We build robot grippers that lift cartons, oily pressed panels and other large or curved loads.
We need a family of heavy-duty bellows vacuum suction cups in seven nominal sealing diameters: 40, 50, 63, 80, 100, 125 and 150 mm.

1. Volume: 10,000 of each size a year.
2. Load, on a level face at 0.6 bar below atmosphere and with a safety factor of 4: 1.9, 3.0, 4.8, 7.7, 12.0, 18.8 and 27.0 kg, in order of size.
3. On first contact, each cup must seal on work that slopes up to 5 degrees either way.
4. Each cup must take up height differences of at least one sixth of its nominal diameter.
5. Relaxed height: at most 0.6 times the nominal diameter. Relaxed width: at most 1.25 times.
6. No cup may weigh more than 0.6 kg.
7. The cups must fit our adapters, which have a flat face, a central air bore and evenly spaced tapped holes:
   - 40 and 50: face 28 mm, bore 6 mm, three M3 on an 18 mm circle.
   - 63 and 80: face 50 mm, bore 8 mm, four M4 on a 34 mm circle. Older adapters with a 45 mm face must seal too.
   - 100 and 125: face 70 mm, bore 10 mm, four M5 on a 40 mm circle.
   - 150: face 70 mm, bore 11 mm, four M6 on a 40 mm circle.
8. A fitter must be able to change a cup with hand tools while the adapter stays on the robot. The joint must not leak.
9. No metal may touch flat work, even with the cup fully drawn in.
10. Environment: indoors, 5 to 80 °C, with drawing oil and abrasive carton dust.
11. Cost aim: an average factory cost of 6 euros a cup across the family, with tooling spread over three years.

**Design reasoning**

**What the loads ask**

1. **Holding force.** Vacuum times sealing area gives the pull at which a cup lets go. For the 40 it is 0.06 N/mm² × 1,257 mm² = 75 N, and for the 150 it is 0.06 × 17,671 = 1,060 N. A quarter of each is the rated load: 19 N (1.9 kg) and 265 N (27 kg). I size the steel for the full pull. The lips first touch the work on circles of 40, 50, 65, 80, 100, 129 and 150 mm, so none is below nominal.

2. **Slope.** At 5 degrees, one side of the 150's lip must rise 154.5 × tan 5° = 13.5 mm more than the other. The 40 needs 3.6 mm.

**How many folds fit the height**

3. **One fold above a flared lip.** A second fold would follow more slope, but it adds two more cones. On the 40 each is 4.3 mm high, so the cup grows from 20.8 to 29.4 mm against a limit of 24. The same sum puts every other size over its limit too. One fold gives heights of 20.8 to 65.1 mm, including the raised seal on top.

4. **Stroke.** The cup closes until lip, spacer pads and lower cone stack under the root of the upper cone. On the 150 there is 45.7 mm under the root at the head's rim. Two 2.8 mm walls and a 1.9 mm pad leave 38 mm. The family gets 8.5, 10, 14.5, 16.5, 24.5, 30.5 and 38 mm. A 5 degree slope uses less than half of any of these.

**A wall that folds where it should**

5. **Thickness.** The upper cone is 3.7 to 5 mm thick at its root, where the folded stack bears, and thins to 1.8 to 3 mm at the fold. The lower cone is 1.5 to 2.8 mm thick. The lip tapers, to about 0.8 mm at the rim on the 40 and 1.7 mm on the 150, so that it flattens onto the work. Inside bends have radii of 0.5 to 1.4 mm, against cracking.

6. **Spacer pads.** Six low ribs, 0.8 to 1.9 mm high, stand on the outside of the lower cone. They keep it from clinging to the lip when the cup is folded.

7. **Rubber.** Nitrile of 50 Shore A bears oil and abrasion and serves from 0 to 120 °C. Natural rubber swells in oil. Fluororubber would serve, but the cost aim rules it out. Nitrile does not bear ozone, so spares need dark storage away from electric motors.

**Carrying the pull to a small adapter**

8. **A steel plate inside the head.** The 150's head is 111 mm across, but its screws stand on a 40 mm circle. Rubber alone would sag outside them. Clamping a rubber flange between two loose steel discs would work, but even 3.42 mm discs that share the pull weigh 0.46 kg together and take the 150 to about 0.66 kg, over its limit. One plate, enclosed by the rubber and bonded to it, is enough. A turned hub would also do, but the cost aim favours a flat disc stamped from strip.

9. **Plate thickness.** I put the full pull at the head's rim and let the ring of steel through the screw holes take all the bending. For the 150: 6 × 1,060 N × 35.5 mm / (99 mm × 4.76²) = 101 N/mm². DC01 yields from 140 N/mm². At 3.42 mm the same sum gives about 195, so the 150 needs the thicker gauge. The 125 seals on 129 mm, so it pulls 784 N and reaches 130 N/mm² at 3.42 mm. Much of that pull acts inside the rim, so the sum errs high. The 100 is also 3.42 mm, the 63 and 80 are 2.28 mm, and the 40 and 50 are 1.9 mm. Key holes cut the same ring in these five, which reach at most 78 N/mm².

10. **Keying.** Rubber flows through extra holes in the plate and locks it if the bond ages. They lie between the screws, or on the 125 and 150 outside the adapter's face. The steel under the seal stays unbroken.

**One seal for the port and all the screws**

11. **A raised bead on the top face.** Screws put in from the suction side open into the vacuum. Sealing each one would take three or four washers. Instead one bead, 0.3 to 0.6 mm high, surrounds the port and every screw. Its height is 16 to 27% of the rubber's thickness over the plate, and the screws draw it flat. On the 100, four M5 screws at 1.2 N m give about 4,800 N over 3,400 mm², or 1.4 N/mm², against a vacuum of 0.06.

12. **The 45 mm adapters.** The beads of the 63 and 80 are 44 and 46 mm across and suit the 50 mm face. On a 45 mm face they lie on the rim or past it, so the flat rubber has to seal, at about 1.9 N/mm².

13. **Screw heads.** They bear on the plate's underside, in counterbores. Socket heads fit up to the 100. The 125 has only 3.5 mm of rubber below its plate and takes low-head M5 screws. The 150 has 3 mm and takes M6 button heads, which stand 0.3 mm proud.

**Getting the cup off its core**

14. **Compression moulding.** At 10,000 a year, each size pays for one steel mould and one stamping die. Injection tools for seven sizes would cost more. The core is one piece, so the waist must stretch over it, by about 1.4 times on the 150. Thick heads resist this. The three largest therefore have heads of 11.5, 10 and 10 mm, and a groove 5 mm wide and 1.5 mm deep in the ceiling. They are near our moulders' limit, so no rubber can be added.

**Making**
- Plates: pierce and blank from DC01 strip, then tumble. Zinc plate the 100 and phosphate the others. Prime for bonding.
- Set the plate on the core's pins. In the three large moulds twelve more pins carry its outer part and leave blind holes in the ceiling.
- Mould the nitrile round it. The mould parts at the fold, and a split ring forms the waist.
- Trim the flash, including any in the 63's screw holes, where rubber and steel are both 4.5 mm. Leak-test on a smooth plate.

**Assembly and service**
- The only bought parts are the fitter's screws: ISO 4762 M3, M4 and M5, DIN 7984 M5 for the 125, and ISO 7380 M6 for the 150.
- The key reaches them through the lip. The waist bore is wider than the ring of counterbores in every size.
- Use medium thread locker. Tighten to 0.2 N m (M3), 0.5 (M4), 1.2 (M5) or 1.8 (M6).
- There are no cables or hoses. Air leaves through the port into the adapter.

**Check against the brief**
1. Volume: to be tested. One mould for each size has 12 minutes a cup in a 2,000-hour year, and loading, cure and stripping must fit into that. A size that takes longer needs a second mould.
2. Load: met by calculation for the sealing area and the plates. Pull-off, which also loads the rubber and its bond, is to be tested.
3. Slope of 5 degrees: room is there on first contact, and sealing is to be tested. If it leaks, the lip must be thinner. None is left at full stroke.
4. Height differences: met in geometry, at 8.5 to 38 mm against 6.7 to 25. Full closing at 0.6 bar is to be tested. A cup that stops short needs thinner cones.
5. Size: met. The tallest for its size is the 40, at 20.8 mm against 24. The widest is the 63, at 69 mm against 79.
6. Mass: met by estimate. The 150 has 0.32 kg of steel and about 0.2 kg of rubber, so 0.52 kg against 0.6.
7. Adapters: met on the main faces. On 45 mm faces the seal is to be tested. Should it fail, the beads must move in, between the screw holes and that rim.
8. Service: access is met. Leakage is to be tested, also after some months, since the screws clamp through rubber that relaxes. If the clamp fades, the recess round the port needs a metal stop, which isn't in the model yet.
9. No metal on flat work: met. At full stroke the ceiling stays 4.5 mm (40) to 16.5 mm (150) above it.
10. Environment: met by the rubber's range, 0 to 120 °C against 5 to 80. Wear is to be tested, and so is rust on the phosphated steel left bare round the ports, in the counterbores and in the pins' blind holes. Plates that rust must be zinc plated like the 100's.
11. Cost: not costed, so 6 euros isn't shown. Nitrile, flat stamped plates and compression moulds serve it. Before release, the tools, spread over 210,000 cups, must be added up with materials and press time.

One more weak spot is shrinkage. The moulds are cut 2% large for the free bellows, but rubber bonded to steel cannot shrink across. The heads may come out up to about 2 mm wide and the beads 2% wide. The first mouldings must be measured and the moulds' heads corrected to suit.

design.py (build123d, millimetres) builds the pieces and their assembly, and ends with product, the parts list, where each made piece names the folder of its shop programs. Its other words: bodies: what moves as one, the first standing still; joins: how the copies of a body hold; joints: a tree, each at 0 in the pose drawn; holds_by: the pair that keeps a setting, or hand, or load; order: each copy with the way it comes from, and how far; show: about six seconds of the product at work; stands: false if it is held, hung or bolted down; mounted: what a wall, door or bench holds; flexes: a piece that bends as the hinge; part_of: the larger machine; in_place: wound, tied or threaded where it sits; carries: the load of its use; yearly: how many are made in a year; spec: the ratings, loads, sizes and flows of such a product; turn: leaves its place by turning; tools: tool points with their payload.

FILE: design.py
"""Heavy-duty bellows vacuum cups in seven sizes: nitrile rubber, 50 Shore A, cured round a steel plate.

Cup and plate share one origin: on the centre line, at the plate's underside, where the screw heads bear.
"""
import math
from typing import NamedTuple

from build123d import *


SIZES = (40, 50, 63, 80, 100, 125, 150)  # nominal sealing diameters


def by_size(*values):
    return dict(zip(SIZES, values, strict=True))


class Mount(NamedTuple):
    """The face that is screwed to the gripper's adapter."""

    port_d: float
    recess_d: float
    lining: float  # rubber between the port and the plate's bore
    holes: int
    hole_d: float  # in the rubber
    clearance_d: float  # in the plate, to ISO 273 medium
    circle_d: float
    counterbore_d: float
    seat: float  # top face to the screw heads' seat


MOUNT_M3 = Mount(port_d=6, recess_d=11, lining=1, holes=3, hole_d=4, clearance_d=3.4, circle_d=18, counterbore_d=6.5, seat=3.5)
MOUNT_M4 = Mount(port_d=8, recess_d=15, lining=1.5, holes=4, hole_d=5, clearance_d=4.5, circle_d=34, counterbore_d=8, seat=4.5)
MOUNT_M5 = Mount(port_d=10, recess_d=20.5, lining=2, holes=4, hole_d=6, clearance_d=5.5, circle_d=40, counterbore_d=9.5, seat=6.5)
MOUNT_63 = MOUNT_M4._replace(hole_d=4.5)  # the same face, with plain M4 clearance holes
MOUNT_150 = MOUNT_M5._replace(port_d=11, recess_d=21, hole_d=8, clearance_d=6.6, counterbore_d=12, seat=7)
MOUNT = by_size(MOUNT_M3, MOUNT_M3, MOUNT_63, MOUNT_M4, MOUNT_M5, MOUNT_M5, MOUNT_150)

# Fitting: the rubber over the plate is the gasket. The screws go in with medium thread locker, to the torque below,
# which closes the gap and presses the gasket with 1.4 to 2.1 N/mm2, over twenty times the vacuum.
# The recess's floor is bare steel: an adapter's pilot that ends 0.1 short of it lands there as a metal stop
#   cups       screws        N m   adapter's flat face
#   40, 50     ISO 4762 M3   0.2   28
#   100        ISO 4762 M5   1.2   70
#   125        DIN 7984 M5   1.2   70
#   150        ISO 7380 M6   1.8   70

# Outside, from the top face down; heights are above the lip
HEIGHT = by_size(20.5, 24, 31.5, 35.5, 45.5, 53, 64.5)
HEAD_D = by_size(30, 40.5, 51, 65, 81.5, 107, 111)
HEAD_EDGE_R = by_size(0.8, 1.5, 2, 1.5, 1.5, 3, 3)
HEAD_DRAFT = 3  # degrees
SHOULDER_Z = by_size(16.5, 19, 25, 28.5, 37, 44, 51.5)
SHOULDER_R = by_size(1.5, 2, 3, 3, 3, 5, 6)
FOLD_D = by_size(43.2, 54, 69, 85.1, 106.7, 136.5, 153)
FOLD_Z = by_size(9.8, 11.6, 16, 16.5, 22.5, 27.5, 31.5)
FOLD_R = by_size(1.2, 1.5, 1.8, 2, 2.5, 3, 3.5)
WAIST_Z = by_size(5.5, 6.5, 8.5, 9, 12.5, 15, 17.5)
LIP_D = by_size(41.4, 51.9, 67.5, 83, 104, 132.5, 154.5)
SEAL_D = by_size(40, 50, 65, 80, 100, 129, 150)  # where the tapering lip first meets the work
LIP_EDGE = 0.4  # height of the lip's rim

# Mould seams: the trimmed flash round every fold, and a step under the rounded edge of the largest head
SEAM_W, SEAM_H = 0.4, 0.15
HEAD_SEAM_Z = {150: 61}

# Bead on the top face, round the port and all the screws, with unbroken steel under it.
# Drawn flat, it squeezes the rubber over the plate by 16 to 27%.
BEAD_D = by_size(26.5, 26.5, 44, 46, 55, 56, 60.5)
BEAD_W = by_size(0.8, 0.8, 1, 1, 1.2, 1.2, 1.8)
BEAD_H = by_size(0.3, 0.3, 0.4, 0.4, 0.5, 0.5, 0.6)

HEAD_T = by_size(7.5, 7.5, 10, 9.5, 11.5, 10, 10)  # top face to the ceiling
FREE_DEPTH = {s: HEIGHT[s] - HEAD_T[s] for s in SIZES}  # lip to ceiling
ROOT_WALL = by_size(3.7, 3.7, 4.8, 4.9, 5, 5, 5)  # of the upper cone, at the shoulder
FOLD_WALL = by_size(1.8, 2, 2.2, 2.4, 2.6, 2.8, 3)  # of the upper cone, at the fold
WAIST_BORE = by_size(28.4, 35.7, 45.5, 58.4, 68.6, 88.6, 103)
WALL = by_size(1.5, 1.8, 2, 2.2, 2.4, 2.8, 2.8)  # of the lower cone
BEND_R = by_size(0.5, 0.6, 0.7, 0.8, 1, 1.2, 1.4)  # at the fold and the waist
WAIST_WALL, WAIST_LAND, CEILING_R = 1.2, 0.6, 3  # in walls: across the waist, its bore's height, the ceiling's blend
# A ring groove cores out the large ceilings, between the counterbores and the folded waist
GROOVED = (100, 125, 150)
GROOVE_D, GROOVE_W, GROOVE_H, GROOVE_R = 62, 5, 1.5, 0.5

# Spacer pads under the fold: they keep the lower cone from clinging to the lip
PADS = 6
PAD_W = by_size(2.5, 3, 4, 5, 6.5, 7.5, 8.5)
PAD_H = by_size(0.8, 0.9, 1.1, 1.3, 1.5, 1.7, 1.9)
PAD_SPAN = (0.1, 0.8)  # shares of the lower cone's slope, from the fold inward

# Steel plate in the head: its underside is the screws' seat, its top the floor of the recess
PLATE_D = by_size(28, 37, 48.5, 60, 79, 104, 108.5)
PLATE_T = by_size(1.9, 1.9, 2.28, 2.28, 3.42, 3.42, 4.76)  # stock gauges
# Holes through which the rubber flows and locks the plate: between the screws, or outside the adapter, never under the seal
KEYS = by_size(3, 3, 4, 4, 4, 12, 12)
KEY_D = by_size(3, 3, 5, 5, 6, 5, 6)
KEY_CIRCLE = by_size(18, 18, 34, 34, 40, 84, 84)
# Blind holes in the large ceilings, left by the pins that carry the plate's rim in the mould
RESTS, REST_D = 12, 6
REST_CIRCLE = {100: 62, 125: 84, 150: 78}

PLACE = by_size((130, 7.5, -15), (73.5, -0.5, 14), (-7, 81.5, 13), (-0.5, 4, 15), (-98.5, 16, 3), (-84.5, 149, -15), (89, 137.5, -9))
HOLE_ANGLE = by_size(60, -10, 60, 43, 0, 27, 60)  # the first screw hole, from the waist's seam
PAD_ANGLE = 180 / PADS  # no pad lies on that seam
UPTURNED = 50
BRIGHT_PLATE = 100  # zinc plated; the other plates are phosphated

# Service
TILT = 5  # degrees each way: the slope of work on which the lip still seals, taken up before the folds close
VACUUM = 0.06  # N/mm2, at which the load is rated
SAFETY = 4  # on a level face
GRAMS = by_size(17, 33, 63, 103, 206, 390, 450)

ACROSS, UP = Vector(1, 0), Vector(0, 1)  # in a half section


def seat_z(size):
    """Height of the screw seat, the pieces' origin, above the lip."""
    return HEIGHT[size] - MOUNT[size].seat


def section_plane(size):
    """Upright through the centre line, with its origin in the lip's plane."""
    return Plane.XZ.shift_origin((0, 0, -seat_z(size)))


def on_head(size, height):
    """The point of the head's drafted side at that height, in section."""
    return Vector(HEAD_D[size] / 2 + (HEIGHT[size] - height) * math.tan(math.radians(HEAD_DRAFT)), height)


def on_fold(size, point, side):
    """Where a cone from the point runs into the fold's round nose: side is 1 from below, -1 from above."""
    centre = Vector(FOLD_D[size] / 2 - SEAM_H - FOLD_R[size], FOLD_Z[size])
    reach = point - centre
    turn = side * math.degrees(math.acos(FOLD_R[size] / reach.length))
    return centre + reach.normalized().rotate(Axis.Z, turn) * FOLD_R[size]


def lower_cone(size):
    """The two ends of the lower cone's outer face in section: at the fold and at the waist."""
    waist = Vector(WAIST_BORE[size] / 2 + WAIST_WALL * WALL[size], WAIST_Z[size])
    return on_fold(size, waist, 1), waist


def upper_cone(size):
    """The two ends of the upper cone's outer face in section: at the shoulder and at the fold."""
    shoulder = on_head(size, SHOULDER_Z[size])
    return shoulder, on_fold(size, shoulder, -1)


def roof(size):
    """The upper cone's inner face in section: a point under the shoulder, and its direction toward the fold."""
    shoulder, above = upper_cone(size)
    inward = (above - shoulder).normalized().rotate(Axis.Z, -90)
    root = shoulder + inward * ROOT_WALL[size]
    return root, (above + inward * FOLD_WALL[size] - root).normalized()


def crossing(point, way, other, other_way):
    """Where two lines of the section meet."""
    return point + way * ((other - point).cross(other_way).Z / way.cross(other_way).Z)


def corner(sketch, point):
    return sketch.vertices().sort_by_distance(point)[0]


def outer_section(size):
    """Half section of the outside: bead, head, upper cone, fold, lower cone, waist and lip."""
    top, step = on_head(size, HEIGHT[size]), []
    if size in HEAD_SEAM_Z:
        seam = on_head(size, HEAD_SEAM_Z[size])
        top, step = top - ACROSS * SEAM_H, [seam - ACROSS * SEAM_H, seam]
    shoulder, above = upper_cone(size)
    below, waist = lower_cone(size)
    lip = LIP_D[size] / 2
    bead_in, bead_out = (Vector((BEAD_D[size] + side * BEAD_W[size]) / 2, top.Y) for side in (-1, 1))
    with BuildSketch() as section:
        with BuildLine():
            Polyline(below, waist, (lip, LIP_EDGE), (lip, 0), (0, 0), (0, top.Y), bead_in)
            SagittaArc(bead_in, bead_out, BEAD_H[size])
            Polyline(bead_out, top, *step, shoulder, above)
            RadiusArc(above, below, FOLD_R[size])
        make_face()
        fillet(corner(section, top), HEAD_EDGE_R[size])
        fillet(corner(section, shoulder), SHOULDER_R[size])
        fillet(corner(section, waist), BEND_R[size])
        # Seam round the fold
        with Locations((FOLD_D[size] / 2 - SEAM_W / 2, FOLD_Z[size])):
            Circle(SEAM_W / 2)
    return section.sketch


def room_section(size):
    """Half section of the vacuum room: sealing edge, waist, fold and ceiling."""
    below, waist = lower_cone(size)
    slope = (below - waist).normalized()
    inner = waist + slope.rotate(Axis.Z, 90) * WALL[size]
    fold = crossing(inner, slope, *roof(size))
    over = crossing(inner, slope, ACROSS * WAIST_BORE[size] / 2, UP)
    under = over - UP * WAIST_LAND * WALL[size]
    ceiling = crossing(UP * FREE_DEPTH[size], ACROSS, *roof(size))
    with BuildSketch() as section:
        with BuildLine():
            Polyline((0, 0), (SEAL_D[size] / 2, 0), under, over, fold, ceiling, (0, ceiling.Y), close=True)
        make_face()
        fillet([corner(section, point) for point in (under, over, fold)], BEND_R[size])
        fillet(corner(section, ceiling), CEILING_R * WALL[size])
        if size in GROOVED:
            with Locations((GROOVE_D / 2, FREE_DEPTH[size])):
                RectangleRounded(GROOVE_W, 2 * GROOVE_H, GROOVE_R)
    return section.sketch


def pad(size):
    """One spacer pad: a low round rib down the lower cone, cut off upright outside and level inside."""
    below, waist = lower_cone(size)
    start, end = (section_plane(size).from_local_coords(below + (waist - below) * share) for share in PAD_SPAN)
    radius = PAD_W[size] ** 2 / (8 * PAD_H[size]) + PAD_H[size] / 2
    with BuildPart() as rib:
        with BuildSketch(Plane(start, x_dir=(0, 1, 0), z_dir=end - start)):
            with Locations((0, PAD_H[size] - radius)):
                Circle(radius)
            split(bisect_by=Plane.ZX.offset(-PAD_H[size] / 2))
        extrude(amount=(end - start).length)
        split(bisect_by=Plane.YZ.offset(start.X), keep=Keep.BOTTOM)
        split(bisect_by=Plane.XY.offset(end.Z))
    return rib.part


def outside(size):
    """The cup's outer shape as one solid, with its pads."""
    section, rib = outer_section(size), pad(size)
    with BuildPart() as body:
        with BuildSketch(section_plane(size)):
            add(section)
        revolve(axis=Axis.Z)
        with PolarLocations(0, PADS, PAD_ANGLE):
            add(rib)
    return body.part


def screw_places(size):
    return PolarLocations(MOUNT[size].circle_d / 2, MOUNT[size].holes, HOLE_ANGLE[size])


def key_places(size):
    return PolarLocations(KEY_CIRCLE[size] / 2, KEYS[size], HOLE_ANGLE[size] + 180 / KEYS[size])


def rest_places(size):
    return PolarLocations(REST_CIRCLE[size] / 2, RESTS, HOLE_ANGLE[size])


def room(size):
    """The vacuum room as one solid."""
    section = room_section(size)
    with BuildPart() as air:
        with BuildSketch(section_plane(size)):
            add(section)
        revolve(axis=Axis.Z)
    return air.part


def plate_bore(size):
    return MOUNT[size].port_d + 2 * MOUNT[size].lining


def plate(size):
    """The steel plate, which keeps the head flat and carries the load to the screws."""
    with BuildPart() as disc:
        with BuildSketch():
            Circle(PLATE_D[size] / 2)
            Circle(plate_bore(size) / 2, mode=Mode.SUBTRACT)
            with screw_places(size):
                Circle(MOUNT[size].clearance_d / 2, mode=Mode.SUBTRACT)
            with key_places(size):
                Circle(KEY_D[size] / 2, mode=Mode.SUBTRACT)
        extrude(amount=PLATE_T[size])
    return disc.part


def cup(size):
    """The rubber: head, bellows and lip in one moulding, with the plate's room left free."""
    mount, skin, hollow, insert = MOUNT[size], outside(size), room(size), plate(size)
    with BuildPart() as body:
        add(skin)
        add(hollow, mode=Mode.SUBTRACT)
        # Port and screw holes
        with BuildSketch():
            Circle(mount.port_d / 2)
            with screw_places(size):
                Circle(mount.hole_d / 2)
        extrude(amount=HEAD_T[size], both=True, mode=Mode.SUBTRACT)
        # Counterbores and rest holes, from the suction side up to the plate
        with BuildSketch():
            with screw_places(size):
                Circle(mount.counterbore_d / 2)
            if size in REST_CIRCLE:
                with rest_places(size):
                    Circle(REST_D / 2)
        extrude(amount=-HEAD_T[size], mode=Mode.SUBTRACT)
        # Recess round the port, from the top face down to the plate
        with BuildSketch(Plane.XY.offset(PLATE_T[size])):
            Circle(mount.recess_d / 2)
        extrude(amount=mount.seat, mode=Mode.SUBTRACT)
        add(insert, mode=Mode.SUBTRACT)
    return body.part


def make_cup_40():
    return cup(40)


def make_cup_50():
    return cup(50)


def make_cup_63():
    return cup(63)


def make_cup_80():
    return cup(80)


def make_cup_100():
    return cup(100)


def make_cup_125():
    return cup(125)


def make_cup_150():
    return cup(150)


def make_plate_40():
    return plate(40)


def make_plate_50():
    return plate(50)


def make_plate_63():
    return plate(63)


def make_plate_80():
    return plate(80)


def make_plate_100():
    return plate(100)


def make_plate_125():
    return plate(125)


def make_plate_150():
    return plate(150)


def place(size):
    x, y, turn = PLACE[size]
    if size == UPTURNED:
        return Location((x, y, MOUNT[size].seat + BEAD_H[size]), (180, 0, turn))
    return Location((x, y, seat_z(size)), (0, 0, turn))


def on_axis(size, height):
    """The point of a placed cup's centre line at that height from its lip."""
    return [round(v, 2) for v in (place(size) * Pos(0, 0, height - seat_z(size))).position]


def rated_load(size):
    """Newtons that the cup lifts by a level face."""
    return VACUUM * math.pi * size**2 / 4 / SAFETY


def stroke(size):
    """Travel until lip, pads and lower cone stack under the upper cone's root, at the head's rim"""
    headroom = crossing(ACROSS * HEAD_D[size] / 2, UP, *roof(size)).Y
    return math.floor(2 * (headroom - 2 * WALL[size] - PAD_H[size])) / 2  # down to the half millimetre


def bellows(size):
    return f"upturned bellows {size}" if size == UPTURNED else f"bellows {size}"


def toward_lip(size):
    return [0, 0, 1 if size == UPTURNED else -1]


def flex(closed, tilt):
    """The bellows at those shares of their stroke and tilt."""
    return {
        f"{bellows(s)}.{axis}": round(value, 1)
        for s in SIZES if s != UPTURNED
        for axis, value in (("slide", closed * stroke(s)), ("turn", tilt * TILT))
    }


if __name__ == "__main__":
    assembly = Compound(children=[
        place(40) * make_cup_40(),  # Cup 40-1
        place(40) * make_plate_40(),  # Plate 40-1
        place(50) * make_cup_50(),  # Cup 50-1
        place(50) * make_plate_50(),  # Plate 50-1
        place(63) * make_cup_63(),  # Cup 63-1
        place(63) * make_plate_63(),  # Plate 63-1
        place(80) * make_cup_80(),  # Cup 80-1
        place(80) * make_plate_80(),  # Plate 80-1
        place(100) * make_cup_100(),  # Cup 100-1
        place(100) * make_plate_100(),  # Plate 100-1
        place(125) * make_cup_125(),  # Cup 125-1
        place(125) * make_plate_125(),  # Plate 125-1
        place(150) * make_cup_150(),  # Cup 150-1
        place(150) * make_plate_150(),  # Plate 150-1
    ])

product = {
    "name": "Heavy-duty bellows vacuum cups, 40 to 150 mm",
    "yearly": 10000,  # of each size
    "part_of": "robot's vacuum gripper",
    "pieces": {
        **{f"Cup {s}": {"folder": f"cup_{s}", "material": "rubber NBR", "finish": "black rubber"} for s in SIZES},
        **{f"Plate {s}": {"folder": f"plate_{s}", "material": "steel DC01", "finish": "zinc steel" if s == BRIGHT_PLATE else "blackened steel"} for s in SIZES},
    },
    "bodies": {"lips": [f"Cup {s}-1" for s in SIZES], **{f"head {s}": [f"Plate {s}-1"] for s in SIZES}},
    "joins": [[f"Cup {s}-1", f"Plate {s}-1", "overmould"] for s in SIZES],
    # No drive, cable or board: the gripper's vacuum folds each bellows, and the rubber opens it again
    "joints": [
        {"name": bellows(s), "type": "turn-slide", "on": "lips", "moves": f"head {s}", "at": on_axis(s, WAIST_Z[s]),
         "axis": toward_lip(s), "about": [0, 1, 0], "range": {"slide": [0, stroke(s)], "turn": [-TILT, TILT]},
         "flexes": f"Cup {s}-1", "holds_by": "load"}
        for s in SIZES
    ],
    "tools": [{"on": f"Cup {s}-1", "at": on_axis(s, 0), "payload_kg": round(rated_load(s) / 9.81, 1)} for s in SIZES],
    # The plate is laid in the mould and the rubber is pressed and cured round it
    "order": [
        step for s in reversed(SIZES) for step in (
            {"group": f"pad {s}", "steps": [{"put": [f"Plate {s}-1"]}, {"put": [f"Cup {s}-1"], "in_place": "poured"}]},
            {"put": [f"@pad {s}"], "from": [0, 0, 1], "travel": max(HEIGHT.values())},
        )
    ],
    "show": [
        {"move": flex(0.1, 1), "seconds": 0.8},  # the bellows follows a sloping face
        {"move": flex(0.1, -1), "seconds": 1.2},
        {"move": flex(0.1, 0), "seconds": 0.6},
        {"move": flex(0.7, 0), "seconds": 1.4},  # vacuum on: the fold comes down onto the lip
        {"move": flex(0.7, 0), "seconds": 1},
        {"move": flex(0, 0), "seconds": 1},  # vented
    ],
    "carries": [{"on": [f"Plate {s}-1"], "newtons": round(rated_load(s)), "way": [-v for v in toward_lip(s)]} for s in SIZES],
    "stands": False,
    "mounted": [f"Cup {s}-1" for s in SIZES],
    "spec": {
        "grams": sum(GRAMS.values()),
        "mates": [[f"Plate {s}-1", f"PCD {MOUNT[s].circle_d}"] for s in SIZES],
        "flows": [{"of": "air", "bar": -10 * VACUUM, "in": on_axis(s, WAIST_Z[s]), "out": on_axis(s, seat_z(s) + PLATE_T[s]), "bore": MOUNT[s].port_d} for s in SIZES],
    },
}
